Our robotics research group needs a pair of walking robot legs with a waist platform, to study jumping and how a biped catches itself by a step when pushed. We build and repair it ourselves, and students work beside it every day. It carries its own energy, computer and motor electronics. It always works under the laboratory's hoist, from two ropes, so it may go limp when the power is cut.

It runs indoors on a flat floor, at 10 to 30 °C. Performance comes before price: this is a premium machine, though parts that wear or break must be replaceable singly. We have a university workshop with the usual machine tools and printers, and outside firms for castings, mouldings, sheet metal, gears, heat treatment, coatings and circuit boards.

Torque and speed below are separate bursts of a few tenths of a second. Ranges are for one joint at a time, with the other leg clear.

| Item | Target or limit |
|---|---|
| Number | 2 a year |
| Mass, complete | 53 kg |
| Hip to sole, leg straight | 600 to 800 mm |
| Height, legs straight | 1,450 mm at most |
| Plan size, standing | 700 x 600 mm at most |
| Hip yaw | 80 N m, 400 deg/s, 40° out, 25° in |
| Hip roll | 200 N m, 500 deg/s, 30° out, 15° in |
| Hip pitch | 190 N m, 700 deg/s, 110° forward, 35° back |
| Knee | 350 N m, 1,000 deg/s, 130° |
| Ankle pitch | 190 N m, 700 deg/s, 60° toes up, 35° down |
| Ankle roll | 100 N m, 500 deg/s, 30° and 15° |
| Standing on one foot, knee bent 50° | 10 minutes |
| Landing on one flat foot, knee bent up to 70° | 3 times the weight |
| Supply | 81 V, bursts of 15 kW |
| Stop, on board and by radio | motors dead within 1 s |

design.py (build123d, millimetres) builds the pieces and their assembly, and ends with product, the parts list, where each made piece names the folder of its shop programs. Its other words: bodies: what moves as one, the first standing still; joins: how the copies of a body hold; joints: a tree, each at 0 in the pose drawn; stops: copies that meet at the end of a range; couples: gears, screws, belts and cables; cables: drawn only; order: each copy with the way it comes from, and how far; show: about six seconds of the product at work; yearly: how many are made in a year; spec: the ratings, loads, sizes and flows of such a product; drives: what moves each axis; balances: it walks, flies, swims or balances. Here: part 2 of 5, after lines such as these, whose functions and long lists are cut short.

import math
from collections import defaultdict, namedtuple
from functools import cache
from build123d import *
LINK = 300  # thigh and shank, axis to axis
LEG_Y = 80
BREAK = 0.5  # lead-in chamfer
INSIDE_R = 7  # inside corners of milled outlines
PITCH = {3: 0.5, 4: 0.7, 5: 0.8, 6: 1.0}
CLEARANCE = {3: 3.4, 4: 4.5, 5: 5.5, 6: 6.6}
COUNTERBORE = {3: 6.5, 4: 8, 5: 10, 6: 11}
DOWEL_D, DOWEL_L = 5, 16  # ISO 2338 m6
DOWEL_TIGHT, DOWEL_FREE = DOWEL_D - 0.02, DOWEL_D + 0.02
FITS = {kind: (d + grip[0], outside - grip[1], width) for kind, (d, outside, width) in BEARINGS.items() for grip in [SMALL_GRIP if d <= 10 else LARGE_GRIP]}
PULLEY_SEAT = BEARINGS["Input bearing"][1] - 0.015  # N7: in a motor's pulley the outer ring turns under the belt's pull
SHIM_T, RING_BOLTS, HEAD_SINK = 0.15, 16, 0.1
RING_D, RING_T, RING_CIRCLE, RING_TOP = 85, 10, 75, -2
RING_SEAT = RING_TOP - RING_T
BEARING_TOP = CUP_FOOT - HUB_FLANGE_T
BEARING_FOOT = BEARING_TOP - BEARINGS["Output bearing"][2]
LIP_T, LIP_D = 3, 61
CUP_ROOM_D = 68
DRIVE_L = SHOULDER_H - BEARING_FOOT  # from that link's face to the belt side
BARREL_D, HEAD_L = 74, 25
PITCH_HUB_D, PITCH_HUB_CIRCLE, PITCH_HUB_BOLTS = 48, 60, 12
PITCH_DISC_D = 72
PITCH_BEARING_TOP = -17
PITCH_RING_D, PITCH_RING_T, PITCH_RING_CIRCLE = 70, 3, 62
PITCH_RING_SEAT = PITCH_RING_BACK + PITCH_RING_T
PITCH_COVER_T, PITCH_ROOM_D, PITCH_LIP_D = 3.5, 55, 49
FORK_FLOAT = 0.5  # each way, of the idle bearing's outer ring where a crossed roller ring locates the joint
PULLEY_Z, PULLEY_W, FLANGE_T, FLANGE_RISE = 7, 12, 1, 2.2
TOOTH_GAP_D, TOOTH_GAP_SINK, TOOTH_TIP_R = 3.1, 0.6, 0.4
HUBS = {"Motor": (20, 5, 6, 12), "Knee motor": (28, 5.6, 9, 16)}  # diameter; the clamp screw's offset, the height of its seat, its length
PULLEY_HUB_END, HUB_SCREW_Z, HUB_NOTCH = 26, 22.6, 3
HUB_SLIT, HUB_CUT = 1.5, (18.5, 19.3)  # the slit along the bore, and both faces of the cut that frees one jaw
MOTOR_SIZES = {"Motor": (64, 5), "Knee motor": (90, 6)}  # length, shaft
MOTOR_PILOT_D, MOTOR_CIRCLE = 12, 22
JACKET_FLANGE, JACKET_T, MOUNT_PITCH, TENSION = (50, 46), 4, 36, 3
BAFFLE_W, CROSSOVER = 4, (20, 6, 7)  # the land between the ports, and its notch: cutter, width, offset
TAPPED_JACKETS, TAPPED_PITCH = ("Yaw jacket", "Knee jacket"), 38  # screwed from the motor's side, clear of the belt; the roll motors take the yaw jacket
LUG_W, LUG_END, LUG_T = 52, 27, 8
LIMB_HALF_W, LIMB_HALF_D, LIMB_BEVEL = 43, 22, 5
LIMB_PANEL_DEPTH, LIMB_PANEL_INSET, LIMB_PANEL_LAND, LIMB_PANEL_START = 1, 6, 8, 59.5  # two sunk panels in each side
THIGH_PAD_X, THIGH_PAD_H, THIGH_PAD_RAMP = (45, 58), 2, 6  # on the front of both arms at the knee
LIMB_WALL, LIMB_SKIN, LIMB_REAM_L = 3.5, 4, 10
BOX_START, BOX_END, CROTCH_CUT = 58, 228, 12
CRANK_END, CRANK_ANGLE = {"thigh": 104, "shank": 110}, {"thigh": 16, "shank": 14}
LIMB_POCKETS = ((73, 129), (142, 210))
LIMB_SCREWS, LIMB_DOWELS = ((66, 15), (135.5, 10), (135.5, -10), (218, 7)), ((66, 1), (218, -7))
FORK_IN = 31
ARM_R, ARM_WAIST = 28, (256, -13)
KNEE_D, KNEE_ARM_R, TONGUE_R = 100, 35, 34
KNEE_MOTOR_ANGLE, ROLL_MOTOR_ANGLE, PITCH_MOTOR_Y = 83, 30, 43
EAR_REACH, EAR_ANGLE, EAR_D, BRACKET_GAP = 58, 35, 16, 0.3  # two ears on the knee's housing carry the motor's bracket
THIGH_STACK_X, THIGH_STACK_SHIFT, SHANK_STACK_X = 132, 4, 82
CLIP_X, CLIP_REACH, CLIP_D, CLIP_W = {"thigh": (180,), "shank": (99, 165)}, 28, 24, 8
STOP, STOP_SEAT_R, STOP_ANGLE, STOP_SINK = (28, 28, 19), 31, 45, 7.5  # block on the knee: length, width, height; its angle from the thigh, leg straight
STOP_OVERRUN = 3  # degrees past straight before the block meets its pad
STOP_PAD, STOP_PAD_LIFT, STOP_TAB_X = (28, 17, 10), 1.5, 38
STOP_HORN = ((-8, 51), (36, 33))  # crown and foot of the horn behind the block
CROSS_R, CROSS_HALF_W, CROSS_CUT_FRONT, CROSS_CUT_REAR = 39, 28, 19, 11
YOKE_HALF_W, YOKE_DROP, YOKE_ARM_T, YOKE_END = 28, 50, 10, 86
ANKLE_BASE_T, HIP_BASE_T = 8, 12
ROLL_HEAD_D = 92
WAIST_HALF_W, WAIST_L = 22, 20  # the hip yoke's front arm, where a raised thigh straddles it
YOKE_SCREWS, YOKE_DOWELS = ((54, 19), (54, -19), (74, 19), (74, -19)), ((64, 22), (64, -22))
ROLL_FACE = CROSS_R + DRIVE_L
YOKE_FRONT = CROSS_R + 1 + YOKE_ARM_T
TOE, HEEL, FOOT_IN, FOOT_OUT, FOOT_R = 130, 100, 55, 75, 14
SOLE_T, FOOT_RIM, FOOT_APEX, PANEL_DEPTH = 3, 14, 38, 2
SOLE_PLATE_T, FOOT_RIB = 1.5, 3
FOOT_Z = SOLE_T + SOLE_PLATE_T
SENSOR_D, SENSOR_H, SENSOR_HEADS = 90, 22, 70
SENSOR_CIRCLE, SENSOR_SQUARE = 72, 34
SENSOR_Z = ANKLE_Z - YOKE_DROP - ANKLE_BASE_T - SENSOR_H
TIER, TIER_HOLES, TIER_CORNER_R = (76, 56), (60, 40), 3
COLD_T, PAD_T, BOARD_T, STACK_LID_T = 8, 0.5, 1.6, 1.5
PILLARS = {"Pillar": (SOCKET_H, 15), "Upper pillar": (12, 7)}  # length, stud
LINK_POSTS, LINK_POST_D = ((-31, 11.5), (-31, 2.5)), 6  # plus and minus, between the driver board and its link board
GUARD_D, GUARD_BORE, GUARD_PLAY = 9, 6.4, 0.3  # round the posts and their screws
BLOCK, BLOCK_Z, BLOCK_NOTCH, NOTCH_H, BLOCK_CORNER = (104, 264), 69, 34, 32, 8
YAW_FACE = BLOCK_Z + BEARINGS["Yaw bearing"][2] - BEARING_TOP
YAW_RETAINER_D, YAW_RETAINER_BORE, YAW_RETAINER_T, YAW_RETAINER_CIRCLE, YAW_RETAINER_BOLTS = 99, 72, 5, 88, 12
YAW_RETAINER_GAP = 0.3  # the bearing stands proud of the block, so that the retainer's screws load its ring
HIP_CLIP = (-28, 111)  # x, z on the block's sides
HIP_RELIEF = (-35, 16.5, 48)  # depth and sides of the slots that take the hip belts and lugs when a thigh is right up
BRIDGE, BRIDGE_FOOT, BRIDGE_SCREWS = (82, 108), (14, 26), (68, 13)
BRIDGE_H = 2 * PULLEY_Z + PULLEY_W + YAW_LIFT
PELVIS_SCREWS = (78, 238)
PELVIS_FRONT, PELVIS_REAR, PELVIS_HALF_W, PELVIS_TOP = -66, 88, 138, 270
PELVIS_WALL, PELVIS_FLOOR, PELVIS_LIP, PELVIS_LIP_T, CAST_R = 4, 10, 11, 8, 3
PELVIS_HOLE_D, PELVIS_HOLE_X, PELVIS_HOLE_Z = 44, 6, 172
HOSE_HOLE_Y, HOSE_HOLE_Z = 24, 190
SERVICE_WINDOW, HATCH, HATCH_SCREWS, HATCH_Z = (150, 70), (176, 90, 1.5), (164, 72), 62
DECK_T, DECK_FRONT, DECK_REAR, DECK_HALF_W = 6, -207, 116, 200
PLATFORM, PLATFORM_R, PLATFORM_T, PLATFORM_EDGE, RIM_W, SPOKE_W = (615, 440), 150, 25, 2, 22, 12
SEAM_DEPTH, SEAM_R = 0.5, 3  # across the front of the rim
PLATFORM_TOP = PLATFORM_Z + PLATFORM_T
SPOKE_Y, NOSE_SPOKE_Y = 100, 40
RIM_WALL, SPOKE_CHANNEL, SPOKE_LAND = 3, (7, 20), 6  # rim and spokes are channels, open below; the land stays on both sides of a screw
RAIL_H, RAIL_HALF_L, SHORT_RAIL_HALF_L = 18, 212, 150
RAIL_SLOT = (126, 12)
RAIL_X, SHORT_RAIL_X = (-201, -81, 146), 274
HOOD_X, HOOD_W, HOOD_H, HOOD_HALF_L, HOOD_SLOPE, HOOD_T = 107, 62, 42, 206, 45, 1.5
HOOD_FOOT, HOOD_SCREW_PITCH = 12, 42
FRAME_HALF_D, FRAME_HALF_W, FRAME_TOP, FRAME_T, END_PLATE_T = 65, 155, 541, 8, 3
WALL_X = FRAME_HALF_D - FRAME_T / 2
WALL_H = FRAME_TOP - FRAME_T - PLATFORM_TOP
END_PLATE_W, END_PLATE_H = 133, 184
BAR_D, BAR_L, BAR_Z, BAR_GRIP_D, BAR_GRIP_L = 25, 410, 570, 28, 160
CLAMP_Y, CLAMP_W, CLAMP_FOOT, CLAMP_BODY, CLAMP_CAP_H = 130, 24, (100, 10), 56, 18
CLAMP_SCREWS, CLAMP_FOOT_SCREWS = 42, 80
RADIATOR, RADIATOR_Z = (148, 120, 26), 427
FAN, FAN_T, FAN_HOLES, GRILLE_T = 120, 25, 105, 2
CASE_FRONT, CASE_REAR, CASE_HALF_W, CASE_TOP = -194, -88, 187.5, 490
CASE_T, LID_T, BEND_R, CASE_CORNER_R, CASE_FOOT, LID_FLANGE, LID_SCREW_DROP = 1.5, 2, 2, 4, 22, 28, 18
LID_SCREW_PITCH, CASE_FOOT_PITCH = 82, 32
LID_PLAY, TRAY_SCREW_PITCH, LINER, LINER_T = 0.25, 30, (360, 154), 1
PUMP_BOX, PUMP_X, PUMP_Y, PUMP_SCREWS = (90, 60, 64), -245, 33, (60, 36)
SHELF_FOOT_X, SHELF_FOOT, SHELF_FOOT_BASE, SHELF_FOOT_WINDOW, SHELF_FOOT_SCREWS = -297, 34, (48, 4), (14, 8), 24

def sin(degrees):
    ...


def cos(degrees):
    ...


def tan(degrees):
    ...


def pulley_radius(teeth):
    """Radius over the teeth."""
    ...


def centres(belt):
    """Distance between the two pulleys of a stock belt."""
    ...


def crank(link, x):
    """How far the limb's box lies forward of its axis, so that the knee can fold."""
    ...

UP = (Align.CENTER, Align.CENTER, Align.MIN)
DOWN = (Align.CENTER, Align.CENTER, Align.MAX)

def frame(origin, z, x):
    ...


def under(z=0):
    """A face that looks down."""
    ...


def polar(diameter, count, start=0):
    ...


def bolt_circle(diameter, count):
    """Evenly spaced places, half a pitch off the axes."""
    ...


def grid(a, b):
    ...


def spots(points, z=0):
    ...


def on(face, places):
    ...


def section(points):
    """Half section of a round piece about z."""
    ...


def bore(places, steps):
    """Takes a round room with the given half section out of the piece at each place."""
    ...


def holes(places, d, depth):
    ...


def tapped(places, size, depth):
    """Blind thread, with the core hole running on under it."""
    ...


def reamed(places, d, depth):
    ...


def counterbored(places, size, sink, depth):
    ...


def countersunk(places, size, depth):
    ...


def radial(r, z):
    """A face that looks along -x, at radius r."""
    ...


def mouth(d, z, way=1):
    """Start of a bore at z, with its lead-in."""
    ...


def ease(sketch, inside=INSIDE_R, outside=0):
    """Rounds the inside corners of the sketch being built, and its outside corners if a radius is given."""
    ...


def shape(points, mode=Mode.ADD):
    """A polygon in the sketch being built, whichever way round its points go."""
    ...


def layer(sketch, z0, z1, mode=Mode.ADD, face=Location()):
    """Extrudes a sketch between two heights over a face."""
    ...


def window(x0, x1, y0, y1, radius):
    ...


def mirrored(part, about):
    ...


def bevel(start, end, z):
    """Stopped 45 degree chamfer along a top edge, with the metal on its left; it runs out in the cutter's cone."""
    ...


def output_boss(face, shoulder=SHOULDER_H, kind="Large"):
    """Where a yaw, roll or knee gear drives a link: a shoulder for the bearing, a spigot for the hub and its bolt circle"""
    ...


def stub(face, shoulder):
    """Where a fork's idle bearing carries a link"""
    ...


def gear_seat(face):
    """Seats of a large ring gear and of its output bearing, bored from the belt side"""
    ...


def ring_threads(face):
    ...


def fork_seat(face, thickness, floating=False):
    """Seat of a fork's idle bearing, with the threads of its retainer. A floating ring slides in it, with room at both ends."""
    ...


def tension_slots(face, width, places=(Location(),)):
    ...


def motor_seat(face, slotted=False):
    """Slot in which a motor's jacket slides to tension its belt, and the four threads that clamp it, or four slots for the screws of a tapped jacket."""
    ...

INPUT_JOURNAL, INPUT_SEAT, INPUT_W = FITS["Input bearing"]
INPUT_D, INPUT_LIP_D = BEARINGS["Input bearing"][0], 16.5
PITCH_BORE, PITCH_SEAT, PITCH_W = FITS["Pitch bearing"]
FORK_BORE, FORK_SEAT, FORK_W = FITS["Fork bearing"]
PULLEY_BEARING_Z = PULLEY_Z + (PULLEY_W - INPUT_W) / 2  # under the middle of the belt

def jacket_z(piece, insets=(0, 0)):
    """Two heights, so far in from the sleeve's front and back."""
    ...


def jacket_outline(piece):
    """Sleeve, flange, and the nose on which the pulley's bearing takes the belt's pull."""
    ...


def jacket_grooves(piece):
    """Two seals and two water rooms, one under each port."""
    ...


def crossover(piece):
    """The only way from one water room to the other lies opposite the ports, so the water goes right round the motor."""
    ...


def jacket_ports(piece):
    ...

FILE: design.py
def water_jacket(piece):
    with BuildPart() as jacket:
        revolve(section(jacket_outline(piece)), Axis.Z)
        for d, low, high in jacket_grooves(piece):
            holes([Pos(0, 0, high)], d, high - low)
        holes([crossover(piece)], *CROSSOVER[:2])
        layer(window(-JACKET_FLANGE[0] / 2, JACKET_FLANGE[0] / 2, -JACKET_FLANGE[1] / 2, JACKET_FLANGE[1] / 2, 6), jacket_z(piece)[1], PULLEY_HUB_END, Mode.INTERSECT)
        if piece in TAPPED_JACKETS:
            holes(on(Pos(0, 0, JACKET_T), grid(TAPPED_PITCH, TAPPED_PITCH)), 4, JACKET_T)
        else:
            tension_slots(Pos(0, 0, LUG_T), CLEARANCE[4], grid(MOUNT_PITCH, MOUNT_PITCH))
        countersunk(on(Pos(0, 0, JACKET_T), polar(MOTOR_CIRCLE, 3)), 3, JACKET_T)
        bore(jacket_ports(piece), [(9, 1), (9, 0), (5, 0), (5, -4.5)])  # spot faces and M5 ports
    return jacket.part


def make_jacket():
    return water_jacket("Jacket")


def make_yaw_jacket():
    return water_jacket("Yaw jacket")


def make_left_hip_jacket():
    return water_jacket("Left hip jacket")


def make_right_hip_jacket():
    return water_jacket("Right hip jacket")


def make_knee_jacket():
    return water_jacket("Knee jacket")


TEETH_Z = (PULLEY_Z + FLANGE_T, PULLEY_Z + PULLEY_W - FLANGE_T)


def cut_teeth(teeth, lift=0):
    r = pulley_radius(teeth)
    with BuildSketch(mode=Mode.PRIVATE) as wheel:
        Circle(r)
        with PolarLocations(r - TOOTH_GAP_SINK, teeth):
            Circle(TOOTH_GAP_D / 2, mode=Mode.SUBTRACT)
        ease(wheel, 0, TOOTH_TIP_R)
    with BuildSketch(mode=Mode.PRIVATE) as gaps:
        Circle(r + 1)
        add(wheel.sketch, mode=Mode.SUBTRACT)
    layer(gaps.sketch, *TEETH_Z, Mode.SUBTRACT, Pos(0, 0, lift))


def motor_pulley_outline(teeth, kind):
    d, hole, hub, top = 2 * pulley_radius(teeth), MOTOR_SIZES[kind][1], HUBS[kind][0], PULLEY_BEARING_Z + INPUT_W
    return [(hole, PULLEY_HUB_END), (hole, top + 0.5), (INPUT_LIP_D, top + 0.5), (INPUT_LIP_D, top), (PULLEY_SEAT, top), (PULLEY_SEAT, PULLEY_Z, BREAK),
            (d + 2 * FLANGE_RISE, PULLEY_Z), (d + 2 * FLANGE_RISE, TEETH_Z[0]), (d, TEETH_Z[0]), (d, TEETH_Z[1]), (hub, TEETH_Z[1]), (hub, PULLEY_HUB_END, BREAK)]


def clamp_seat(kind):
    """Where the head of a hub's clamp screw bears on the free jaw."""
    _, across, height, _ = HUBS[kind]
    return frame((across, height, HUB_SCREW_Z), (0, 1, 0), (1, 0, 0))


def motor_pulley(teeth, kind):
    """It runs on a bearing of its own, and its slit hub is clamped on the motor's shaft. Its one flange is the inner one, so the belt slides on."""
    (hub, across, height, _), (low, high) = HUBS[kind], HUB_CUT
    with BuildPart() as pulley:
        revolve(section(motor_pulley_outline(teeth, kind)), Axis.Z)
        cut_teeth(teeth)
        with Locations((0, 0, low)):
            Box(hub, HUB_SLIT, PULLEY_HUB_END, align=(Align.MIN, Align.CENTER, Align.MIN), mode=Mode.SUBTRACT)
            Box(2 * hub, hub, high - low, align=(Align.CENTER, Align.MIN, Align.MIN), mode=Mode.SUBTRACT)
        with Locations((across - HUB_NOTCH, height, low)):
            Box(hub, hub, PULLEY_HUB_END, align=Align.MIN, mode=Mode.SUBTRACT)
        bore([clamp_seat(kind)], [(CLEARANCE[3], 0), (CLEARANCE[3], -height), (3, -height), (3, -height - hub / 2)])
        holes([radial(hub / 2, HUB_SCREW_Z)], 3, hub / 2)
    return pulley.part


def make_pulley_18():
    return motor_pulley(18, "Motor")


def make_pulley_24():
    return motor_pulley(24, "Knee motor")


# ======================================================================== thigh and shank
CRANK_FACE = frame((SHANK_STACK_X, LIMB_HALF_D + crank("shank", SHANK_STACK_X), 0), (sin(CRANK_ANGLE["shank"]), cos(CRANK_ANGLE["shank"]), 0), (0, 0, 1))
FRONT_FACE = frame((THIGH_STACK_X, LIMB_HALF_D, 0), (0, 1, 0), (0, 0, 1))
PITCH_MOTOR_X = {belt: LINK - math.sqrt(centres(belt) ** 2 - PITCH_MOTOR_Y ** 2) for belt in ("Hip belt", "Ankle belt")}
EAR_SCREWS = [(EAR_REACH * cos(EAR_ANGLE), side * EAR_REACH * sin(EAR_ANGLE)) for side in (-1, 1)]  # x toward the knee's motor
STOP_SEAT = Rot(0, 0, 180 - STOP_ANGLE) * frame((STOP_SEAT_R, 0, (FORK_IN - 1) / 2), (1, 0, 0), (0, 1, 0))  # on the shank's tongue; x toward the thigh
STOP_TAB = Rot(0, 0, STOP_ANGLE - STOP_OVERRUN) * frame((STOP_SEAT_R + STOP_PAD_LIFT + STOP_PAD[1] / 2, -STOP[0] / 2 - STOP_PAD[2], (FORK_IN - 1) / 2),
                                                        (0, 1, 0), (0, 0, 1))  # on the thigh


def box_side(link, start, end, side, inset=0):
    """Points along the front (side 1) or the back (side -1) of a limb's box."""
    return [(x, crank(link, x) + side * (LIMB_HALF_D - inset)) for x in (start, *([CRANK_END[link]] if start < CRANK_END[link] < end else []), end)]


def limb_outline(link, knee_r=0, pitch_r=0, lug_x=0, pad=False, ears=False):
    """One layer of a limb's half: the box, and the round heads, the motor lug, the raised pad and the bracket's ears that reach into this layer."""
    start = 10 if knee_r else BOX_START
    front, back = box_side(link, start, BOX_END - CROTCH_CUT, 1), box_side(link, start, BOX_END - CROTCH_CUT, -1)
    if knee_r and knee_r < KNEE_D / 2:
        front = [(0, knee_r - 1), *box_side(link, BOX_START, BOX_END - CROTCH_CUT, 1)]
    if pad:
        toe, heel = THIGH_PAD_X[0] - THIGH_PAD_RAMP, THIGH_PAD_X[1] + THIGH_PAD_RAMP
        front = [front[0], (toe, min(front[0][1], crank(link, toe) + LIMB_HALF_D)), *box_side(link, *THIGH_PAD_X, 1, -THIGH_PAD_H), *box_side(link, heel, BOX_END - CROTCH_CUT, 1)]
    if pitch_r:
        end = [(BOX_END, -LIMB_HALF_D), ARM_WAIST, (LINK, ARM_WAIST[1]), (LINK, LIMB_HALF_D)]
    else:
        end = [(BOX_END, CROTCH_CUT - LIMB_HALF_D), (BOX_END, LIMB_HALF_D - CROTCH_CUT)]
    with BuildSketch(mode=Mode.PRIVATE) as outline:
        shape([*back, *end, *front[::-1]])
        if knee_r:
            Circle(knee_r)
        if pitch_r:
            with Locations((LINK, 0)):
                Circle(pitch_r)
        if ears:
            with PolarLocations(EAR_REACH - EAR_D / 2, 2, KNEE_MOTOR_ANGLE - EAR_ANGLE, 2 * EAR_ANGLE, endpoint=True):
                SlotCenterToCenter(EAR_D, EAR_D)
        if lug_x:
            add(window(lug_x - LUG_END, lug_x + LUG_END, 0, PITCH_MOTOR_Y + JACKET_FLANGE[1] / 2 + 1, 6))
        ease(outline)
    return outline.sketch


def stop_tab():
    """The thigh's box runs on toward the knee, where the shank's stop block lands on its pad."""
    tip = (STOP_TAB * Pos(0, -STOP_PAD[1] / 2 - 1)).position
    root = (BOX_START, tip.Y + (BOX_START - tip.X) * tan(STOP_ANGLE - STOP_OVERRUN))
    back, front = (box_side("thigh", BOX_START, BOX_START + 4, side) for side in (-1, 1))
    with BuildSketch(mode=Mode.PRIVATE) as tab:
        shape([(tip.X, tip.Y), (STOP_TAB_X, 0), *back, *front[::-1], root])
        ease(tab)
    return tab.sketch


def tongue():
    """The shank's end between the thigh's arms, with the seat of the stop block and the horn that takes its blow."""
    length, _, height = STOP
    heel, tip, *beyond = (tuple((STOP_SEAT * Pos(x, 0, z)).position)[:2] for x, z in ((-length / 2, 0), (-length / 2, height), (length, height), (length, 0)))
    with BuildSketch(mode=Mode.PRIVATE) as outline:
        add(limb_outline("shank", TONGUE_R))
        shape([(0, 0), (STOP_SEAT.position.X, STOP_SEAT.position.Y), heel, tip, *STOP_HORN])
        shape([heel, tip, *beyond], Mode.SUBTRACT)
        ease(outline)
    return outline.sketch


def limb_patch(link, start, end, inset):
    """A pocket or a panel that follows the box."""
    with BuildSketch(mode=Mode.PRIVATE) as patch:
        shape([*box_side(link, start, end, -1, inset), *box_side(link, start, end, 1, inset)[::-1]])
        ease(patch, 0, 6.5)
    return patch.sketch


def limb_bevels(link, belt):
    """Runs of the chamfers on a half's outer face."""
    back, front = box_side(link, BOX_START + 8, BOX_END - 8, -1), box_side(link, BOX_START + 8, PITCH_MOTOR_X[belt] - LUG_END - 14 if belt else BOX_END - 8, 1)[::-1]
    runs = []
    for line in (back, front):
        for a, b in zip(line, line[1:]):
            a, b = Vector(a), Vector(b)
            gap = (b - a).normalized() * 8
            a, b = a + gap * (a.X == CRANK_END[link]), b - gap * (b.X == CRANK_END[link])
            runs.append(((a.X, a.Y), (b.X, b.Y)))
    return runs


@cache
def limb_half(link, knee, belt=None):
    """Half of a thigh or shank, split at z = 0. knee: "housing", "arm", "tongue" or "none"; belt: that of the pitch drive, if this half carries it."""
    outer, drive, pitch_r = LIMB_HALF_W, bool(belt), PITCH_DISC_D / 2 if belt else ARM_R
    with BuildPart() as half:
        layer(limb_outline(link), 0, outer)
        layer(limb_outline(link, pitch_r=pitch_r), FORK_IN, outer)
        if drive:
            layer(limb_outline(link, pitch_r=pitch_r, lug_x=PITCH_MOTOR_X[belt]), outer - LUG_T, outer)
            motor_seat(Pos(PITCH_MOTOR_X[belt], PITCH_MOTOR_Y, outer))
            bore([Pos(LINK, 0, outer)], [*mouth(PITCH_HUB_D, 0), (PITCH_HUB_D, FORK_IN - outer)])
            holes(on(Pos(LINK, 0, outer), bolt_circle(PITCH_HUB_CIRCLE, PITCH_HUB_BOLTS)), 4, outer - FORK_IN)
        else:
            fork_seat(Pos(LINK, 0, outer), outer - FORK_IN)
        if knee == "housing":
            layer(limb_outline(link, BARREL_D / 2), DRIVE_L + BEARING_FOOT - LIP_T, outer)
            layer(limb_outline(link, KNEE_D / 2, pad=True, ears=True), DRIVE_L - HEAD_L, outer)
            with BuildSketch(Plane.XY.offset(outer)):
                Circle(KNEE_D / 2)
            extrude(amount=DRIVE_L - outer)
            gear_seat(Pos(0, 0, DRIVE_L))
            tapped(on(Rot(0, 0, KNEE_MOTOR_ANGLE) * Pos(0, 0, outer), spots(EAR_SCREWS)), 6, 10)
        elif knee == "arm":
            layer(limb_outline(link, KNEE_ARM_R, pad=True), FORK_IN, outer)
            layer(stop_tab(), 0, FORK_IN)
            fork_seat(Pos(0, 0, outer), outer - FORK_IN, floating=True)
        elif knee == "tongue":
            layer(tongue(), 0, FORK_IN - 1)
            tapped([STOP_SEAT], 6, 10)
            output_boss(under())
            stub(Pos(0, 0, FORK_IN - 1), outer - FORK_W - FORK_FLOAT - FORK_IN + 1)
        panel_z = outer - LIMB_PANEL_DEPTH
        for start, end in LIMB_POCKETS:
            layer(limb_patch(link, start, end, LIMB_WALL), 0, panel_z - LIMB_SKIN, Mode.SUBTRACT)
        for start, end in ((LIMB_PANEL_START, CRANK_END[link] - LIMB_PANEL_LAND / 2), (CRANK_END[link] + LIMB_PANEL_LAND / 2, BOX_END)):
            layer(limb_patch(link, start, end, LIMB_PANEL_INSET), panel_z, outer, Mode.SUBTRACT)
        for start, end in limb_bevels(link, belt):
            bevel(start, end, outer)
        split_face = [Pos(x, y, 0) * under() for x, y in LIMB_SCREWS]
        if drive:
            tapped(split_face, 6, 12)
        else:
            counterbored(spots(LIMB_SCREWS, outer), 6, 8, outer)
        fit = DOWEL_TIGHT if drive else DOWEL_FREE  # the dowel holes open on the outer face, so that they are reamed in one set-up with the seats
        bore(spots(LIMB_DOWELS), [(CLEARANCE[6], outer), (CLEARANCE[6], LIMB_REAM_L), (fit, LIMB_REAM_L), (fit, 0)])
        if knee in ("housing", "none"):
            holes(spots([(x, 0) for x in CLIP_X[link]], panel_z), 4, LIMB_SKIN)
        # threads for the driver stack on the front face
        if link == "thigh":
            across = TIER_HOLES[0] / 2 + (-THIGH_STACK_SHIFT if drive else THIGH_STACK_SHIFT)
            holes(on(FRONT_FACE, spots([(across, y * TIER_HOLES[1] / 2) for y in (-1, 1)])), 3, LIMB_WALL + 0.5)
        else:
            tapped([CRANK_FACE * Pos(TIER_HOLES[0] / 2, -TIER_HOLES[1] / 2, 0)], 3, 6.5)
            holes([CRANK_FACE * Pos(TIER_HOLES[0] / 2, TIER_HOLES[1] / 2, 0)], 3, LIMB_WALL + 0.5)
    return half.part


def make_left_outer_thigh():
    return limb_half("thigh", "housing")


def make_left_inner_thigh():
    return mirrored(limb_half("thigh", "arm", "Hip belt"), Plane.XY)


def make_left_outer_shank():
    return mirrored(limb_half("shank", "none", "Ankle belt"), Plane.XY)


def make_left_inner_shank():
    return limb_half("shank", "tongue")


def make_right_outer_thigh():
    return mirrored(limb_half("thigh", "housing"), Plane.XY)


def make_right_inner_thigh():
    return limb_half("thigh", "arm", "Hip belt")


def make_right_outer_shank():
    return limb_half("shank", "none", "Ankle belt")


def make_right_inner_shank():
    return mirrored(limb_half("shank", "tongue"), Plane.XY)


def make_knee_bracket():
    """Carries the knee's motor, x from the knee's axis. With it off, the outer thigh fits on the mill, where its seats are bored"""
    (ear_x, ear_y), motor_x = EAR_SCREWS[1], centres("Knee belt")
    with BuildPart() as bracket:
        with BuildSketch() as plan:
            add(window(0, motor_x + LUG_END, -LUG_W / 2, LUG_W / 2, 6))
            with Locations((ear_x, 0)):
                SlotCenterToCenter(2 * ear_y, EAR_D, rotation=90)
            Circle(KNEE_D / 2 + BRACKET_GAP, mode=Mode.SUBTRACT)
            ease(plan)
        extrude(amount=-LUG_T)
        motor_seat(Pos(motor_x, 0, 0), slotted=True)
        countersunk(spots(EAR_SCREWS), 6, LUG_T)
    return bracket.part


def make_knee_stop():
    """Keeps the knee from going far past straight. Its back lies on the shank's horn, which takes the blow; the screw only holds it there."""
    length, width, height = STOP
    with BuildPart() as block:
        with BuildSketch(Plane.XZ) as side:
            Rectangle(length, height, align=(Align.CENTER, Align.MIN))
            chamfer(side.vertices().group_by(Axis.Y)[0].sort_by(Axis.X)[0], INSIDE_R)
        extrude(amount=width / 2, both=True)
        counterbored([Pos(0, 0, height)], 6, STOP_SINK, height)
    return block.part


def make_stop_pad():
    """Urethane rubber of 95 Shore A. The knee's 350 N m press it with 8.5 kN, 41 mm from the axis: 18 MPa, and a fifth of its thickness"""
    length, width, thickness = STOP_PAD
    with BuildPart() as pad:
        layer(window(-length / 2, length / 2, -width / 2, width / 2, 2), 0, thickness)
    return pad.part

# ======================================================================== hip and ankle
REAR_FACE, NOSE_FACE = frame((0, 0, 0), (1, 0, 0), (0, 1, 0)), frame((0, 0, 0), (-1, 0, 0), (0, 1, 0))
ROLL_BOSS = REAR_FACE * Pos(0, 0, CROSS_R) * Rot(0, 0, -90)  # one bolt lies toward the belt, so that all clear the pitch gear's seat


def make_cross():
    """z is the pitch axis, toward the belt; x is the roll axis. The pitch gear lies inside."""
    r, face, ring = CROSS_R, Pos(0, 0, LIMB_HALF_W), PITCH_RING_D
    with BuildPart() as cross:
        with BuildSketch():
            half = [(r, r - CROSS_CUT_REAR), (r - CROSS_CUT_FRONT, r), (CROSS_CUT_FRONT - r, r), (-r, r - CROSS_CUT_FRONT)]
            shape([*half, *((x, -y) for x, y in half[::-1])])
        extrude(amount=CROSS_HALF_W, both=True)
        output_boss(ROLL_BOSS)
        stub(NOSE_FACE * Pos(0, 0, r), YOKE_FRONT - FORK_W - FORK_FLOAT - r)
        low, high, seat = -CROSS_HALF_W - LIMB_HALF_W, CROSS_HALF_W - LIMB_HALF_W, PITCH_BEARING_TOP - PITCH_W - 1
        bore([face], [*mouth(ring, low, -1), (ring, PITCH_RING_SEAT), (PITCH_ROOM_D, PITCH_RING_SEAT), (PITCH_ROOM_D, seat), *mouth(PITCH_SEAT, seat, -1),
                      (PITCH_SEAT, PITCH_BEARING_TOP), (PITCH_LIP_D, PITCH_BEARING_TOP), (PITCH_LIP_D, high)])
        tapped(on(face * under(PITCH_RING_SEAT), bolt_circle(PITCH_RING_CIRCLE, RING_BOLTS)), 3, 9)
    return cross.part


def yoke(base):
    """Base and front arm; the roll housing is the yoke's rear arm."""
    with BuildSketch(Plane.XZ, mode=Mode.PRIVATE) as side:
        inner, floor = YOKE_ARM_T - YOKE_FRONT, -YOKE_DROP - base
        shape([(-YOKE_FRONT, 0), (-YOKE_FRONT, floor + 4), (4 - YOKE_FRONT, floor), (YOKE_END, floor), (YOKE_END, -YOKE_DROP), (inner, -YOKE_DROP), (inner, 0)])
        ease(side)
    extrude(side.sketch, YOKE_HALF_W, both=True)
    with Locations(NOSE_FACE * Pos(0, 0, YOKE_FRONT)):
        Cylinder(YOKE_HALF_W, YOKE_ARM_T, align=DOWN)
    fork_seat(NOSE_FACE * Pos(0, 0, YOKE_FRONT), YOKE_ARM_T, floating=True)
    countersunk(on(under(floor), spots(YOKE_SCREWS)), 6, base)
    holes(on(under(floor), spots(YOKE_DOWELS)), DOWEL_FREE, base)


def make_ankle_yoke():
    with BuildPart() as bracket:
        yoke(ANKLE_BASE_T)
        countersunk(on(Pos(0, 0, -YOKE_DROP), grid(SENSOR_SQUARE, SENSOR_SQUARE)), 6, ANKLE_BASE_T)
    return bracket.part


def make_hip_yoke():
    with BuildPart() as bracket:
        yoke(HIP_BASE_T)
        with BuildSketch(mode=Mode.PRIVATE) as arm:
            Circle(YOKE_HALF_W)
            Rectangle(2 * WAIST_HALF_W, 2 * YOKE_DROP, align=(Align.CENTER, Align.MIN))
            ease(arm)
        with BuildSketch(mode=Mode.PRIVATE) as flanks:
            Rectangle(3 * YOKE_HALF_W, 2 * YOKE_DROP, align=(Align.CENTER, Align.MIN))
            add(arm.sketch, mode=Mode.SUBTRACT)
        layer(flanks.sketch, YOKE_FRONT - WAIST_L, YOKE_FRONT, Mode.SUBTRACT, NOSE_FACE)
        output_boss(under(-YOKE_DROP - HIP_BASE_T), BLOCK_Z - YOKE_DROP - HIP_BASE_T, "Yaw")
    return bracket.part


def roll_outline(diameter, lug=False):
    with BuildSketch(mode=Mode.PRIVATE) as outline:
        Circle(diameter / 2)
        Rectangle(2 * YOKE_HALF_W, YOKE_DROP, align=(Align.CENTER, Align.MAX))
        if lug:
            reach = centres("Roll belt") + LUG_END
            add(window(0, reach, -LUG_W / 2, LUG_W / 2, 6), rotation=-ROLL_MOTOR_ANGLE)
            heel = Vector(reach - LUG_W, -LUG_W / 2).rotate(Axis.Z, -ROLL_MOTOR_ANGLE)
            shape([(0, 0), (YOKE_HALF_W, -YOKE_DROP), (heel.X + (heel.Y + YOKE_DROP) / tan(ROLL_MOTOR_ANGLE), -YOKE_DROP)])
        ease(outline)
    return outline.sketch


@cache
def make_roll_housing():
    """z = 0 is the belt side, the yoke's base lies at -y and the motor toward +x."""
    with BuildPart() as housing:
        layer(roll_outline(BARREL_D), BEARING_FOOT - LIP_T, 0)
        layer(roll_outline(ROLL_HEAD_D), -HEAD_L, 0)
        layer(roll_outline(ROLL_HEAD_D, True), -LUG_T, 0)
        gear_seat(Location())
        motor_seat(Rot(0, 0, -ROLL_MOTOR_ANGLE) * Pos(centres("Roll belt"), 0, 0), slotted=True)
        tapped([frame((y, -YOKE_DROP, x - ROLL_FACE), (0, -1, 0), (1, 0, 0)) for x, y in YOKE_SCREWS], 6, 9.5)
        reamed([frame((y, -YOKE_DROP, x - ROLL_FACE), (0, -1, 0), (1, 0, 0)) for x, y in YOKE_DOWELS], DOWEL_TIGHT, DOWEL_L / 2)
    return housing.part


def make_mirrored_roll_housing():
    return mirrored(make_roll_housing(), Plane.YZ)


# ======================================================================== foot
def foot_facets():
    """The four slopes of the right foot: the plane of each, with x along its rim and y up the slope, and the rim's distance from the ankle."""
    facets = []
    for out, reach in ((Vector(-1, 0, 0), TOE), (Vector(1, 0, 0), HEEL), (Vector(0, 1, 0), FOOT_OUT), (Vector(0, -1, 0), FOOT_IN)):
        normal = out * (FOOT_APEX - FOOT_RIM) + Vector(0, 0, reach)
        facets.append((Plane(out * reach + Vector(0, 0, FOOT_RIM), x_dir=Vector(0, 0, 1).cross(out), z_dir=normal), reach))
    return facets


@cache
def make_right_foot():
    spans = ((-FOOT_OUT, FOOT_IN), (-FOOT_IN, FOOT_OUT), (-HEEL, TOE))
    with BuildPart() as plate:
        layer(window(-TOE, HEEL, -FOOT_IN, FOOT_OUT, FOOT_R), FOOT_Z, FOOT_APEX)
        for plane, _ in foot_facets():
            split(bisect_by=plane, keep=Keep.BOTTOM)
        for (plane, reach), (left, right) in zip(foot_facets(), spans):  # sunk panels between the rim and the diagonal ribs
            slope = math.hypot(reach, FOOT_APEX - FOOT_RIM)
            near, far, rib = 6, slope * (1 - (SENSOR_D / 2 + 5) / reach), 3 * math.hypot(1, max(-left, right) / slope)
            with BuildSketch(plane) as panel:
                shape([(left * (1 - near / slope) + rib, near), (right * (1 - near / slope) - rib, near),
                       (right * (1 - far / slope) - rib, far), (left * (1 - far / slope) + rib, far)])
                ease(panel, 0, 3.5)
            extrude(amount=-PANEL_DEPTH, mode=Mode.SUBTRACT)
        holes([Pos(0, 0, FOOT_APEX)], SENSOR_D + 0.2, FOOT_APEX - SENSOR_Z)
        for x0, x1, columns in ((6 - TOE, -46, 2), (46, HEEL - 6, 1)):  # ribbed pockets over the sole plate
            across, along = (FOOT_IN + FOOT_OUT - 12 + FOOT_RIB) / 4, (x1 - x0 + FOOT_RIB) / columns
            for x in (x0 + k * along for k in range(columns)):
                for k, y in enumerate(6 - FOOT_IN + k * across for k in range(4)):
                    layer(window(x, x + along - FOOT_RIB, y, y + across - FOOT_RIB, 9), FOOT_Z, 15 if -TOE / 1.5 < x < 0 and k in (1, 2) else 9.5, Mode.SUBTRACT)
        layer(window(-41, 41, 44, FOOT_OUT - 6, 9), FOOT_Z, 9.5, Mode.SUBTRACT)
        layer(window(-20, 20, -20, 20, 9), FOOT_Z, 11, Mode.SUBTRACT)
        counterbored(on(under(FOOT_Z), polar(SENSOR_CIRCLE, 6)), 5, 5.5, SENSOR_Z - FOOT_Z)
    return plate.part


def make_left_foot():
    return mirrored(make_right_foot(), Plane.XZ)


def sole_layer(thickness):
    """Of the right foot; turned over, it fits the left."""
    with BuildPart() as sole:
        layer(window(-TOE, HEEL, -FOOT_IN, FOOT_OUT, FOOT_R), 0, thickness)
        holes(on(Pos(0, 0, thickness), polar(SENSOR_CIRCLE, 6)), COUNTERBORE[5], thickness)  # over the foot's screws
    return sole.part


def make_sole():
    return sole_layer(SOLE_T)


def make_sole_plate():
    """Backs the rubber over the foot's pockets."""
    return sole_layer(SOLE_PLATE_T)


# ======================================================================== driver tiers
COLD_PORTS = [frame((way * TIER[0] / 2, 0, COLD_T / 2), (way, 0, 0), (0, 1, 0)) for way in (-1, 1)]


def tier_plate(thickness, hole):
    with BuildSketch(mode=Mode.PRIVATE) as outline:
        RectangleRounded(*TIER, TIER_CORNER_R)
        with Locations(*grid(*TIER_HOLES)):
            Circle(hole / 2, mode=Mode.SUBTRACT)
    layer(outline.sketch, 0, thickness)


def make_cold_plate():
    with BuildPart() as plate:
        tier_plate(COLD_T, CLEARANCE[3])
        bore(COLD_PORTS, [(5, 0), (5, -6), (5 - PITCH[5], -6), (5 - PITCH[5], -TIER[0] / 2)])  # water way with M5 ports
    return plate.part


def make_thermal_pad():
    with BuildPart() as pad:
        tier_plate(PAD_T, CLEARANCE[3])
    return pad.part


def make_driver_board():
    with BuildPart() as board:
        tier_plate(BOARD_T, 3.2)
    return board.part


def make_link_board():
    """The bridge's capacitors. It also lies on the sockets, and holds them down against the leads' pull."""
    with BuildPart() as board:
        tier_plate(BOARD_T, 3.2)
        holes(spots(LINK_POSTS, BOARD_T), 3.2, BOARD_T)
    return board.part


def guard(gap):
    """Fills a gap of the tier round both 81 V terminals, so that no finger or tool reaches them from the side"""
    (x, plus), (_, minus) = LINK_POSTS
    with BuildPart() as sleeve:
        with BuildSketch():
            with Locations((x, (plus + minus) / 2)):
                SlotCenterToCenter(plus - minus, GUARD_D, rotation=90)
            with Locations(*LINK_POSTS):
                Circle(GUARD_BORE / 2, mode=Mode.SUBTRACT)
        extrude(amount=gap - GUARD_PLAY)
    return sleeve.part


def make_post_guard():
    return guard(PILLARS["Pillar"][0])


def make_terminal_guard():
    return guard(PILLARS["Upper pillar"][0])


def make_stack_lid():
    with BuildPart() as lid:
        tier_plate(STACK_LID_T, CLEARANCE[3])
        with BuildSketch():
            with GridLocations(11, 11, 4, 3):
                Circle(2)
        extrude(amount=STACK_LID_T, mode=Mode.SUBTRACT)
    return lid.part


# ======================================================================== pelvis
YAW_MOTOR_Y = LEG_Y - centres("Yaw belt")


def chamfered(x0, x1, half_w, cut, z=0):
    """A rectangle with its corners cut off, at height z."""
    half = [(x1, half_w - cut), (x1 - cut, half_w), (x0 + cut, half_w), (x0, half_w - cut)]
    return Face(Wire.make_polygon([(x, y, z) for x, y in (*half, *((x, -y) for x, y in half[::-1]))]))


def hip_clip(side):
    return frame((HIP_CLIP[0], side * BLOCK[1] / 2, HIP_CLIP[1] - YAW_FACE), (0, side, 0), (0, 0, 1))


def make_pelvis_block():
    """Carries both yaw gears; z = 0 is its top."""
    depth, half_d, half_w, seat = YAW_FACE - BLOCK_Z - YAW_RETAINER_GAP, BLOCK[0] / 2, BLOCK[1] / 2, FITS["Yaw bearing"][1]
    with BuildPart() as block:
        layer(chamfered(-half_d, half_d, half_w, BLOCK_CORNER), BLOCK_Z + NOTCH_H - YAW_FACE, 0)
        layer(chamfered(-half_d, half_d, half_w, BLOCK_NOTCH), -depth, 0)
        for axis in spots([(0, -LEG_Y), (0, LEG_Y)]):
            bore([axis], [*mouth(RING_D, 0), (RING_D, RING_SEAT), (CUP_ROOM_D, RING_SEAT), (CUP_ROOM_D, BEARING_TOP + 2),
                          (YAW_RETAINER_BORE, BEARING_TOP + 2), (YAW_RETAINER_BORE, BEARING_TOP), (seat, BEARING_TOP), *mouth(seat, -depth, -1)[::-1]])
            ring_threads(axis)
            tapped(on(axis * under(-depth), bolt_circle(YAW_RETAINER_CIRCLE, YAW_RETAINER_BOLTS)), 4, 8.5)
        layer(window(5 - half_d, half_d - 5, -30, 30, 9), -depth, -15, Mode.SUBTRACT)
        for side in (-1, 1):
            layer(window(-2 * half_d, HIP_RELIEF[0], side * HIP_RELIEF[1], side * HIP_RELIEF[2], 6.5), -depth, 0, Mode.SUBTRACT)
        tapped(grid(*BRIDGE_SCREWS), 5, 9)
        holes(grid(*PELVIS_SCREWS), CLEARANCE[6], YAW_FACE - BLOCK_Z - NOTCH_H)
        tapped([hip_clip(side) for side in (-1, 1)], 4, 6)
    return block.part


def make_yaw_bridge():
    """Holds both yaw motors over their belts"""
    with BuildPart() as bridge:
        layer(window(-BRIDGE[0] / 2, BRIDGE[0] / 2, -BRIDGE[1] / 2, BRIDGE[1] / 2, 16), BRIDGE_H, BRIDGE_H + LUG_T)
        with GridLocations(BRIDGE[0] - BRIDGE_FOOT[0], 0, 2, 1):
            Box(*BRIDGE_FOOT, BRIDGE_H, align=UP)
        for side in (-1, 1):
            motor_seat(frame((0, side * YAW_MOTOR_Y, BRIDGE_H), (0, 0, -1), (0, 1, 0)), slotted=True)
        holes(on(Pos(0, 0, BRIDGE_H + LUG_T), grid(*BRIDGE_SCREWS)), CLEARANCE[5], BRIDGE_H + LUG_T)
    return bridge.part


PELVIS_H = PELVIS_TOP - YAW_FACE
FEED_TAPER = 1.5  # the wall thickens toward the risers on the lip
PELVIS_BOLTS = [(x, y) for x in (PELVIS_FRONT - 4.5, PELVIS_REAR + 4.5) for y in (-116, -40, 40, 116)]


def pelvis_section(z, inset=0):
    """The pelvis flares from the block to the deck."""
    share = z / PELVIS_H
    front, rear, half_w = (low + (high - low) * share for low, high in ((-BLOCK[0] / 2, PELVIS_FRONT), (BLOCK[0] / 2, PELVIS_REAR), (BLOCK[1] / 2, PELVIS_HALF_W)))
    return chamfered(front + inset, rear - inset, half_w - inset, BLOCK_CORNER + 2 - inset * 0.6, z)


def level_edges(part, z):
    return [edge for edge in part.edges() if abs(edge.start_point().Z - z) + abs(edge.end_point().Z - z) < 1e-3]


def pelvis_skin(stock=0):
    """The outside of the casting, with stock on the top and the bottom."""
    with BuildPart() as skin:
        loft([pelvis_section(-stock), pelvis_section(PELVIS_H)], ruled=True)
        lip = [chamfered(PELVIS_FRONT - PELVIS_LIP - draft, PELVIS_REAR + PELVIS_LIP + draft, PELVIS_HALF_W + 4 + draft, 14, z)
               for z, draft in ((PELVIS_H - PELVIS_LIP_T, 0), (PELVIS_H, PELVIS_LIP_T * tan(2)))]
        loft(lip, ruled=True)
        if stock:
            extrude(lip[1], stock, dir=(0, 0, 1))
        fillet([edge for edge in level_edges(skin, PELVIS_H - PELVIS_LIP_T) if lip[0].outer_wire().distance_to(edge) > 1], CAST_R)
    return skin.part


def pelvis_hollow(stock=0, core_print=0):
    """The room inside, with the opening in the floor for the yaw drives"""
    with BuildPart() as hollow:
        loft([pelvis_section(PELVIS_FLOOR, PELVIS_WALL), pelvis_section(PELVIS_H + stock, PELVIS_WALL + FEED_TAPER * (1 + stock / (PELVIS_H - PELVIS_FLOOR)))], ruled=True)
        fillet(level_edges(hollow, PELVIS_FLOOR), CAST_R)
        with BuildSketch(Plane.XY.offset(PELVIS_FLOOR)):
            SlotCenterToCenter(2 * LEG_Y, RING_D + 6, rotation=90)
        extrude(amount=-PELVIS_FLOOR - stock - core_print, taper=2)
    return hollow.part


REAR_SLOPE = (PELVIS_REAR - BLOCK[0] / 2) / PELVIS_H
FRONT_SLOPE = (-PELVIS_FRONT - BLOCK[0] / 2) / PELVIS_H
HOSE_HOLES = [frame((-BLOCK[0] / 2 - FRONT_SLOPE * (HOSE_HOLE_Z - YAW_FACE), side * HOSE_HOLE_Y, HOSE_HOLE_Z - YAW_FACE), (-1, 0, -FRONT_SLOPE), (0, 1, 0)) for side in (-1, 1)]
GROMMET_HOLE = 11
HATCH_FACE = frame((BLOCK[0] / 2 + REAR_SLOPE * HATCH_Z, 0, HATCH_Z), (1, 0, -REAR_SLOPE), (0, 1, 0))


def make_pelvis():
    with BuildPart() as pelvis:
        add(pelvis_skin())
        add(pelvis_hollow(), mode=Mode.SUBTRACT)
        holes([frame((PELVIS_HOLE_X, side * (PELVIS_HALF_W + 2), PELVIS_HOLE_Z - YAW_FACE), (0, side, 0), (1, 0, 0)) for side in (-1, 1)], PELVIS_HOLE_D, 14)
        across, high = (size / 2 for size in SERVICE_WINDOW)  # to the yaw belts and their motors' screws
        layer(window(-across, across, HATCH_Z - high, HATCH_Z + high, 10), BLOCK[0] / 2 - 2, PELVIS_REAR, Mode.SUBTRACT, REAR_FACE)
        holes(on(HATCH_FACE, grid(*HATCH_SCREWS)), 4, PELVIS_WALL + FEED_TAPER + 1)
        holes(HOSE_HOLES, GROMMET_HOLE, PELVIS_WALL + FEED_TAPER + 1)
        holes(on(under(), grid(*PELVIS_SCREWS)), 6, PELVIS_FLOOR)
        holes(spots(PELVIS_BOLTS, PELVIS_H), 5, PELVIS_LIP_T)
    return pelvis.part


def make_hatch():
    with BuildPart() as hatch:
        with BuildSketch():
            RectangleRounded(*HATCH[:2], 6)
            with Locations(*grid(*HATCH_SCREWS)):
                Circle(CLEARANCE[4] / 2, mode=Mode.SUBTRACT)
        extrude(amount=HATCH[2])
    return hatch.part


# ======================================================================== platform
PELVIS_STACK_X, PELVIS_STACK_Y = -144, 53
DECK_SCREWS = [(x, side * y) for x, y in ((RAIL_X[0], 70), (RAIL_X[0], 172), (-WALL_X, 172), (WALL_X, 172), (DECK_REAR - 7, SPOKE_Y)) for side in (-1, 1)]
WALL_SCREW_Y = (-140, -40, 40, 140)
CASE_X = (CASE_FRONT + CASE_REAR) / 2
CASE_FOOT_SCREWS = [(CASE_X + k * CASE_FOOT_PITCH, side * (CASE_HALF_W + CASE_FOOT - 6)) for side in (-1, 1) for k in (-1, 0, 1)]
BANK_SCREWS = [(CASE_X + way * TRAY_SCREW_PITCH / 2, side * SPOKE_Y) for way in (-1, 1) for side in (-1, 1)]
HOOD_SCREWS = grid(HOOD_SCREW_PITCH, 2 * HOOD_HALF_L + HOOD_FOOT + 2)
SHELF_FEET = [(SHELF_FOOT_X, side * PUMP_Y + way * SHELF_FOOT_SCREWS / 2) for side in (-1, 1) for way in (-1, 1)]
SPOKE_LANDS = [  # the screws and junctions along each spoke
    [(RAIL_X[0], y) for y in sorted([-SPOKE_Y, SPOKE_Y, *(y for x, y in DECK_SCREWS if x == RAIL_X[0])])],
    *([(way * WALL_X, y) for y in WALL_SCREW_Y] for way in (-1, 1)),
    *([(x, side * NOSE_SPOKE_Y) for x in (RIM_W - SPOKE_LAND - PLATFORM[0] / 2, RAIL_X[0] - SPOKE_LAND / 2)] for side in (-1, 1)),
    *([(x, side * SPOKE_Y) for x in (RAIL_X[0], CASE_X - TRAY_SCREW_PITCH / 2, CASE_X + TRAY_SCREW_PITCH / 2, RAIL_X[1])] for side in (-1, 1)),
    *([(x, side * SPOKE_Y) for x in (WALL_X + SPOKE_LAND / 2, DECK_SCREWS[-1][0], RAIL_X[2], SHORT_RAIL_X)] for side in (-1, 1))]
# Bought units on the deck: size and place. Each has an ear at both ends, and is screwed down from above
UNITS = {
    "Computer": ((44, 110, 100), (26, 88)),
    "Contactor": ((46, 46, 52), (-26, 30)),
    "Precharge unit": ((40, 42, 18), (-26, -41)),
    "Main fuse": ((20, 56, 26), (-22, 112)),
    "Bus block": ((30, 56, 30), (28, -20)),
    "Charger": ((90, 50, 34), (0, -112)),
    "Converter": ((66, 62, 20), (-158, 150)),
}
EAR_W, EAR_L, EAR_T = 14, 11, 3
OVER_WINDOWS, UNIT_LEDGE = ("Computer", "Contactor", "Precharge unit", "Main fuse", "Bus block", "Charger"), 3  # each of these covers a window in the deck
JUNCTION, JUNCTION_AT, JUNCTION_SCREWS = (66, 26, 54), (12, 162), 44
MANIFOLD, MANIFOLD_X, MANIFOLD_SCREWS = (22, 36, 12), (-195, 102), 22  # the supply tee under the deck, the return tee on it
HOSE_WINDOW, HOSE_WINDOW_AT = (34, 42), (91, 169)  # each leg's feed and return hose pass here, in a rubber trim
DECK_WINDOWS = [(-188, -172, -96, -24), (-188, -172, 24, 96), (-156, -132, -90, 90), (-116, -82, -96, 96), (-48, 48, 178, 194), (-48, 48, -194, -178),
                (-120, -82, 112, 188), (-188, -82, -188, -112)]


def ear_holes(name):
    return [(0, way * (UNITS[name][0][1] + EAR_L + 1) / 2) for way in (-1, 1)]


def unit_screws(name):
    return [(UNITS[name][1][0] + x, UNITS[name][1][1] + y) for x, y in ear_holes(name)]


def hose_window(grown=0):
    x, y = (size / 2 + grown for size in HOSE_WINDOW)
    return window(-x, x, -y, y, 4 + grown)


def make_deck():
    with BuildPart() as deck:
        layer(window(DECK_FRONT, DECK_REAR, -DECK_HALF_W, DECK_HALF_W, 14), 0, DECK_T)
        for x0, x1, y0, y1 in DECK_WINDOWS:
            layer(window(x0, x1, y0, y1, 4), 0, DECK_T, Mode.SUBTRACT)
        for (length, width, _), middle in (UNITS[name] for name in OVER_WINDOWS):
            x, y = length / 2 - UNIT_LEDGE, width / 2 - UNIT_LEDGE
            layer(window(-x, x, -y, y, 4), 0, DECK_T, Mode.SUBTRACT, Pos(*middle))
        countersunk(spots(PELVIS_BOLTS, DECK_T), 5, DECK_T)
        holes(spots(DECK_SCREWS, DECK_T), CLEARANCE[5], DECK_T)
        holes(spots(BANK_SCREWS, DECK_T), CLEARANCE[4], DECK_T)
        holes(spots([point for name in UNITS for point in unit_screws(name)], DECK_T), 4, DECK_T)
        for side in (-1, 1):
            layer(hose_window(), 0, DECK_T, Mode.SUBTRACT, Pos(HOSE_WINDOW_AT[0], side * HOSE_WINDOW_AT[1]))
            holes(spots([(JUNCTION_AT[0] + way * JUNCTION_SCREWS / 2, side * JUNCTION_AT[1]) for way in (-1, 1)], DECK_T), CLEARANCE[4], DECK_T)
            holes(on(Pos(PELVIS_STACK_X, side * PELVIS_STACK_Y, DECK_T), grid(*TIER_HOLES[::-1])), 3, DECK_T)
        holes(spots([(x + 6, way * MANIFOLD_SCREWS / 2) for x in MANIFOLD_X for way in (-1, 1)], DECK_T), 3, DECK_T)
    return deck.part


def make_platform():
    """Guard rim and spokes in one piece."""
    length, width = PLATFORM
    with BuildPart() as platform:
        with BuildSketch() as plan:
            RectangleRounded(length, width, PLATFORM_R)
            RectangleRounded(length - 2 * RIM_W, width - 2 * RIM_W, PLATFORM_R - RIM_W, mode=Mode.SUBTRACT)
            with Locations(*[(x, 0) for x in (RAIL_X[0], -WALL_X, WALL_X)]):
                Rectangle(SPOKE_W, width - RIM_W - 6)
            for x0, x1, y in ((RAIL_X[0], -WALL_X, SPOKE_Y), (WALL_X, length / 2 - RIM_W + 4, SPOKE_Y), (RIM_W / 2 - length / 2, RAIL_X[0], NOSE_SPOKE_Y)):
                with Locations(((x0 + x1) / 2, -y), ((x0 + x1) / 2, y)):
                    Rectangle(x1 - x0, SPOKE_W)
            ease(plan)
        extrude(amount=PLATFORM_T)
        with BuildSketch() as groove:  # the rim is a channel, open below
            RectangleRounded(length - 2 * RIM_WALL, width - 2 * RIM_WALL, PLATFORM_R - RIM_WALL)
            RectangleRounded(length - 2 * (RIM_W - RIM_WALL), width - 2 * (RIM_W - RIM_WALL), PLATFORM_R - RIM_W + RIM_WALL, mode=Mode.SUBTRACT)
            with Locations((CASE_X, 0)):
                Rectangle(2 * CASE_FOOT_PITCH + 12, width, mode=Mode.SUBTRACT)
            with Locations((-length / 2, 0)):
                Rectangle(3 * RIM_W, 2 * PUMP_Y + SHELF_FOOT_SCREWS + 12, mode=Mode.SUBTRACT)
            ease(groove, 0, 6.5)
        extrude(amount=PLATFORM_T - 4, mode=Mode.SUBTRACT)
        with BuildSketch():
            for lands in SPOKE_LANDS:
                for start, end in zip(lands, lands[1:]):
                    with Locations((Vector(start) + Vector(end)) / 2):
                        SlotOverall(math.dist(start, end) - 2 * SPOKE_LAND, SPOKE_CHANNEL[0], rotation=90 * (start[0] == end[0]))
        extrude(amount=SPOKE_CHANNEL[1], mode=Mode.SUBTRACT)
        chamfer(platform.faces().sort_by(Axis.Z)[-1].outer_wire().edges(), PLATFORM_EDGE)
        holes([Pos(SEAM_DEPTH - SEAM_R - length / 2, 0, PLATFORM_T)], 2 * SEAM_R, PLATFORM_T)
        with Locations(Pos(-length / 2, 0, PLATFORM_T) * Rot(45, 0, 0)):
            Box(RIM_W, SEAM_DEPTH / sin(45), SEAM_DEPTH / sin(45), align=(Align.MIN, Align.CENTER, Align.CENTER), mode=Mode.SUBTRACT)
        tapped([Pos(x, y, 0) * under() for x, y in DECK_SCREWS], 5, 11.5)
        tapped(spots([*((x, y) for x in RAIL_X for y in (-SPOKE_Y, SPOKE_Y)), (SHORT_RAIL_X, -SPOKE_Y), (SHORT_RAIL_X, SPOKE_Y)], PLATFORM_T), 4, 13.5)
        tapped(spots([*CASE_FOOT_SCREWS, *SHELF_FEET], PLATFORM_T), 4, 10.5)
        holes(spots(BANK_SCREWS, PLATFORM_T), CLEARANCE[4], PLATFORM_T)
        holes(on(Pos(HOOD_X, 0, PLATFORM_T), HOOD_SCREWS), 3, 4)
        counterbored([Pos(x, y, 0) * under() for x in (-WALL_X, WALL_X) for y in WALL_SCREW_Y], 4, 5, PLATFORM_T)
    return platform.part


def make_hose_hood():
    """Bridges the platform behind the frame, over the return hoses. Its ends slope down to the rim."""
    crest, toe, end, shift = HOOD_HALF_L - (HOOD_H - HOOD_T) / tan(HOOD_SLOPE), HOOD_HALF_L, HOOD_HALF_L + HOOD_FOOT, HOOD_T * tan(HOOD_SLOPE / 2)
    lower, upper = [(crest, HOOD_H - HOOD_T), (toe, 0)], [(toe + shift, HOOD_T), (crest + shift, HOOD_H)]
    with BuildPart() as hood:
        with BuildSketch(Plane.YZ) as side:
            shape([(0, HOOD_H - HOOD_T), *lower, (end, 0), (end, HOOD_T), *upper, (0, HOOD_H)])
            for inside, outside in (lower, upper):
                fillet(side.vertices().sort_by_distance(inside)[0], BEND_R)
                fillet(side.vertices().sort_by_distance(outside)[0], BEND_R + HOOD_T)
            mirror(about=Plane.YZ)
        extrude(amount=HOOD_W / 2, both=True)
        holes(on(Pos(0, 0, HOOD_T), HOOD_SCREWS), CLEARANCE[3], HOOD_T)
    return hood.part


RAIL_THREADS = (-70, 70)


def rail(half_length):
    """Cross rail with sloped ends, drawn lying on its side."""
    with BuildPart() as bar:
        with BuildSketch():
            shape([(-half_length, 0), (half_length, 0), (half_length, 3), (half_length - 20, RAIL_H), (20 - half_length, RAIL_H), (-half_length, 3)])
            with Locations((0, RAIL_H / 2)):
                SlotOverall(*RAIL_SLOT, mode=Mode.SUBTRACT)
        extrude(amount=SPOKE_W)
        top = frame((0, RAIL_H, SPOKE_W / 2), (0, 1, 0), (1, 0, 0))
        countersunk(on(top, spots([(-SPOKE_Y, 0), (SPOKE_Y, 0)])), 4, RAIL_H)
        tapped(on(top, spots([(y, 0) for y in RAIL_THREADS])), 4, 10)
    return bar.part


def make_rail():
    return rail(RAIL_HALF_L)


def make_short_rail():
    return rail(SHORT_RAIL_HALF_L)


# ======================================================================== middle frame
WALL_HALF_W = FRAME_HALF_W - END_PLATE_T
TOP_SCREW_Y = (-100, 0, 100)
END_SCREW_Z = (WALL_H - END_PLATE_H + 8, WALL_H - 22)
IMU, HUB = ((48, 40, 44), (96, WALL_H - 18), 30), ((84, 30, 16), (-100, WALL_H - 18), 60)  # size, place on the front wall, screw pitch
SAFETY_RELAY = (84, 30, 28)  # on the rear wall, behind the hub


def make_frame_wall():
    """Front and rear wall, drawn lying: x across the robot, y up."""
    with BuildPart() as wall:
        with BuildSketch() as plate:
            Rectangle(2 * WALL_HALF_W, WALL_H, align=(Align.CENTER, Align.MIN))
            with Locations((0, WALL_H - 32)):
                SlotOverall(84, 36, mode=Mode.SUBTRACT)
            for x0, x1 in ((-134, -50), (-40, 40), (50, 134)):
                add(window(x0, x1, 18, WALL_H - 62, 10), mode=Mode.SUBTRACT)
        extrude(amount=FRAME_T)
        middle = FRAME_T / 2
        tapped([frame((y, 0, middle), (0, -1, 0), (1, 0, 0)) for y in WALL_SCREW_Y], 4, 11.5)
        tapped([frame((y, WALL_H, middle), (0, 1, 0), (1, 0, 0)) for y in TOP_SCREW_Y], 4, 9.5)
        tapped([frame((side * WALL_HALF_W, z, middle), (side, 0, 0), (0, 1, 0)) for side in (-1, 1) for z in END_SCREW_Z], 4, 10.5)
        holes(spots([(y + way * pitch / 2, z) for _, (y, z), pitch in (IMU, HUB) for way in (-1, 1)], FRAME_T), CLEARANCE[4], FRAME_T)
    return wall.part


def make_top_plate():
    with BuildPart() as top:
        with BuildSketch():
            RectangleRounded(2 * FRAME_HALF_D, 2 * FRAME_HALF_W, 3)
            RectangleRounded(84, 84, 20, mode=Mode.SUBTRACT)
            with Locations((-38, 77), (-5, 93), (28, 77), (-30, -86), (28, -86)):
                Circle(14, mode=Mode.SUBTRACT)
        extrude(amount=FRAME_T)
        holes(spots([(x, y) for x in (-WALL_X, WALL_X) for y in TOP_SCREW_Y], FRAME_T), CLEARANCE[4], FRAME_T)
        holes(on(Pos(0, 0, FRAME_T), grid(CLAMP_FOOT_SCREWS, 2 * CLAMP_Y)), 6, FRAME_T)
    return top.part


def make_end_plate():
    """Drawn lying, with its origin on the fan's axis."""
    top = FRAME_TOP - FRAME_T - RADIATOR_Z
    with BuildPart() as plate:
        with BuildSketch():
            with Locations((0, top)):
                Rectangle(END_PLATE_W, END_PLATE_H, align=(Align.CENTER, Align.MAX))
            Circle(FAN / 2 - 6, mode=Mode.SUBTRACT)
            with Locations(*grid(FAN_HOLES, FAN_HOLES), *[(x, PLATFORM_TOP + z - RADIATOR_Z) for x in (-WALL_X, WALL_X) for z in END_SCREW_Z]):
                Circle(CLEARANCE[4] / 2, mode=Mode.SUBTRACT)
        extrude(amount=END_PLATE_T)
    return plate.part

def make_grille():
    with BuildPart() as grille:
        with BuildSketch():
            RectangleRounded(FAN, FAN, 5)
            with Locations(*grid(FAN_HOLES, FAN_HOLES)):
                Circle(CLEARANCE[4] / 2, mode=Mode.SUBTRACT)
            with GridLocations(32, 7, 3, 14):
                Rectangle(29, 4.5, mode=Mode.SUBTRACT)
        extrude(amount=GRILLE_T)
    return grille.part


CENTRE_D, CENTRE_DEPTH = 3.5, 3  # centre holes
LIFTING_BAR = [(0, CENTRE_DEPTH - BAR_L / 2), (CENTRE_D, -BAR_L / 2), (BAR_D, -BAR_L / 2, 1), (BAR_D, -BAR_GRIP_L / 2 - 1.5), (BAR_GRIP_D, -BAR_GRIP_L / 2),
               (BAR_GRIP_D, BAR_GRIP_L / 2), (BAR_D, BAR_GRIP_L / 2 + 1.5), (BAR_D, BAR_L / 2, 1), (CENTRE_D, BAR_L / 2), (0, BAR_L / 2 - CENTRE_DEPTH)]


def make_lifting_bar():
    with BuildPart() as bar:
        revolve(section(LIFTING_BAR), Axis.Z)
    return bar.part


CLAMP_GAP, CLAMP_DROP = 1, BAR_Z - FRAME_TOP
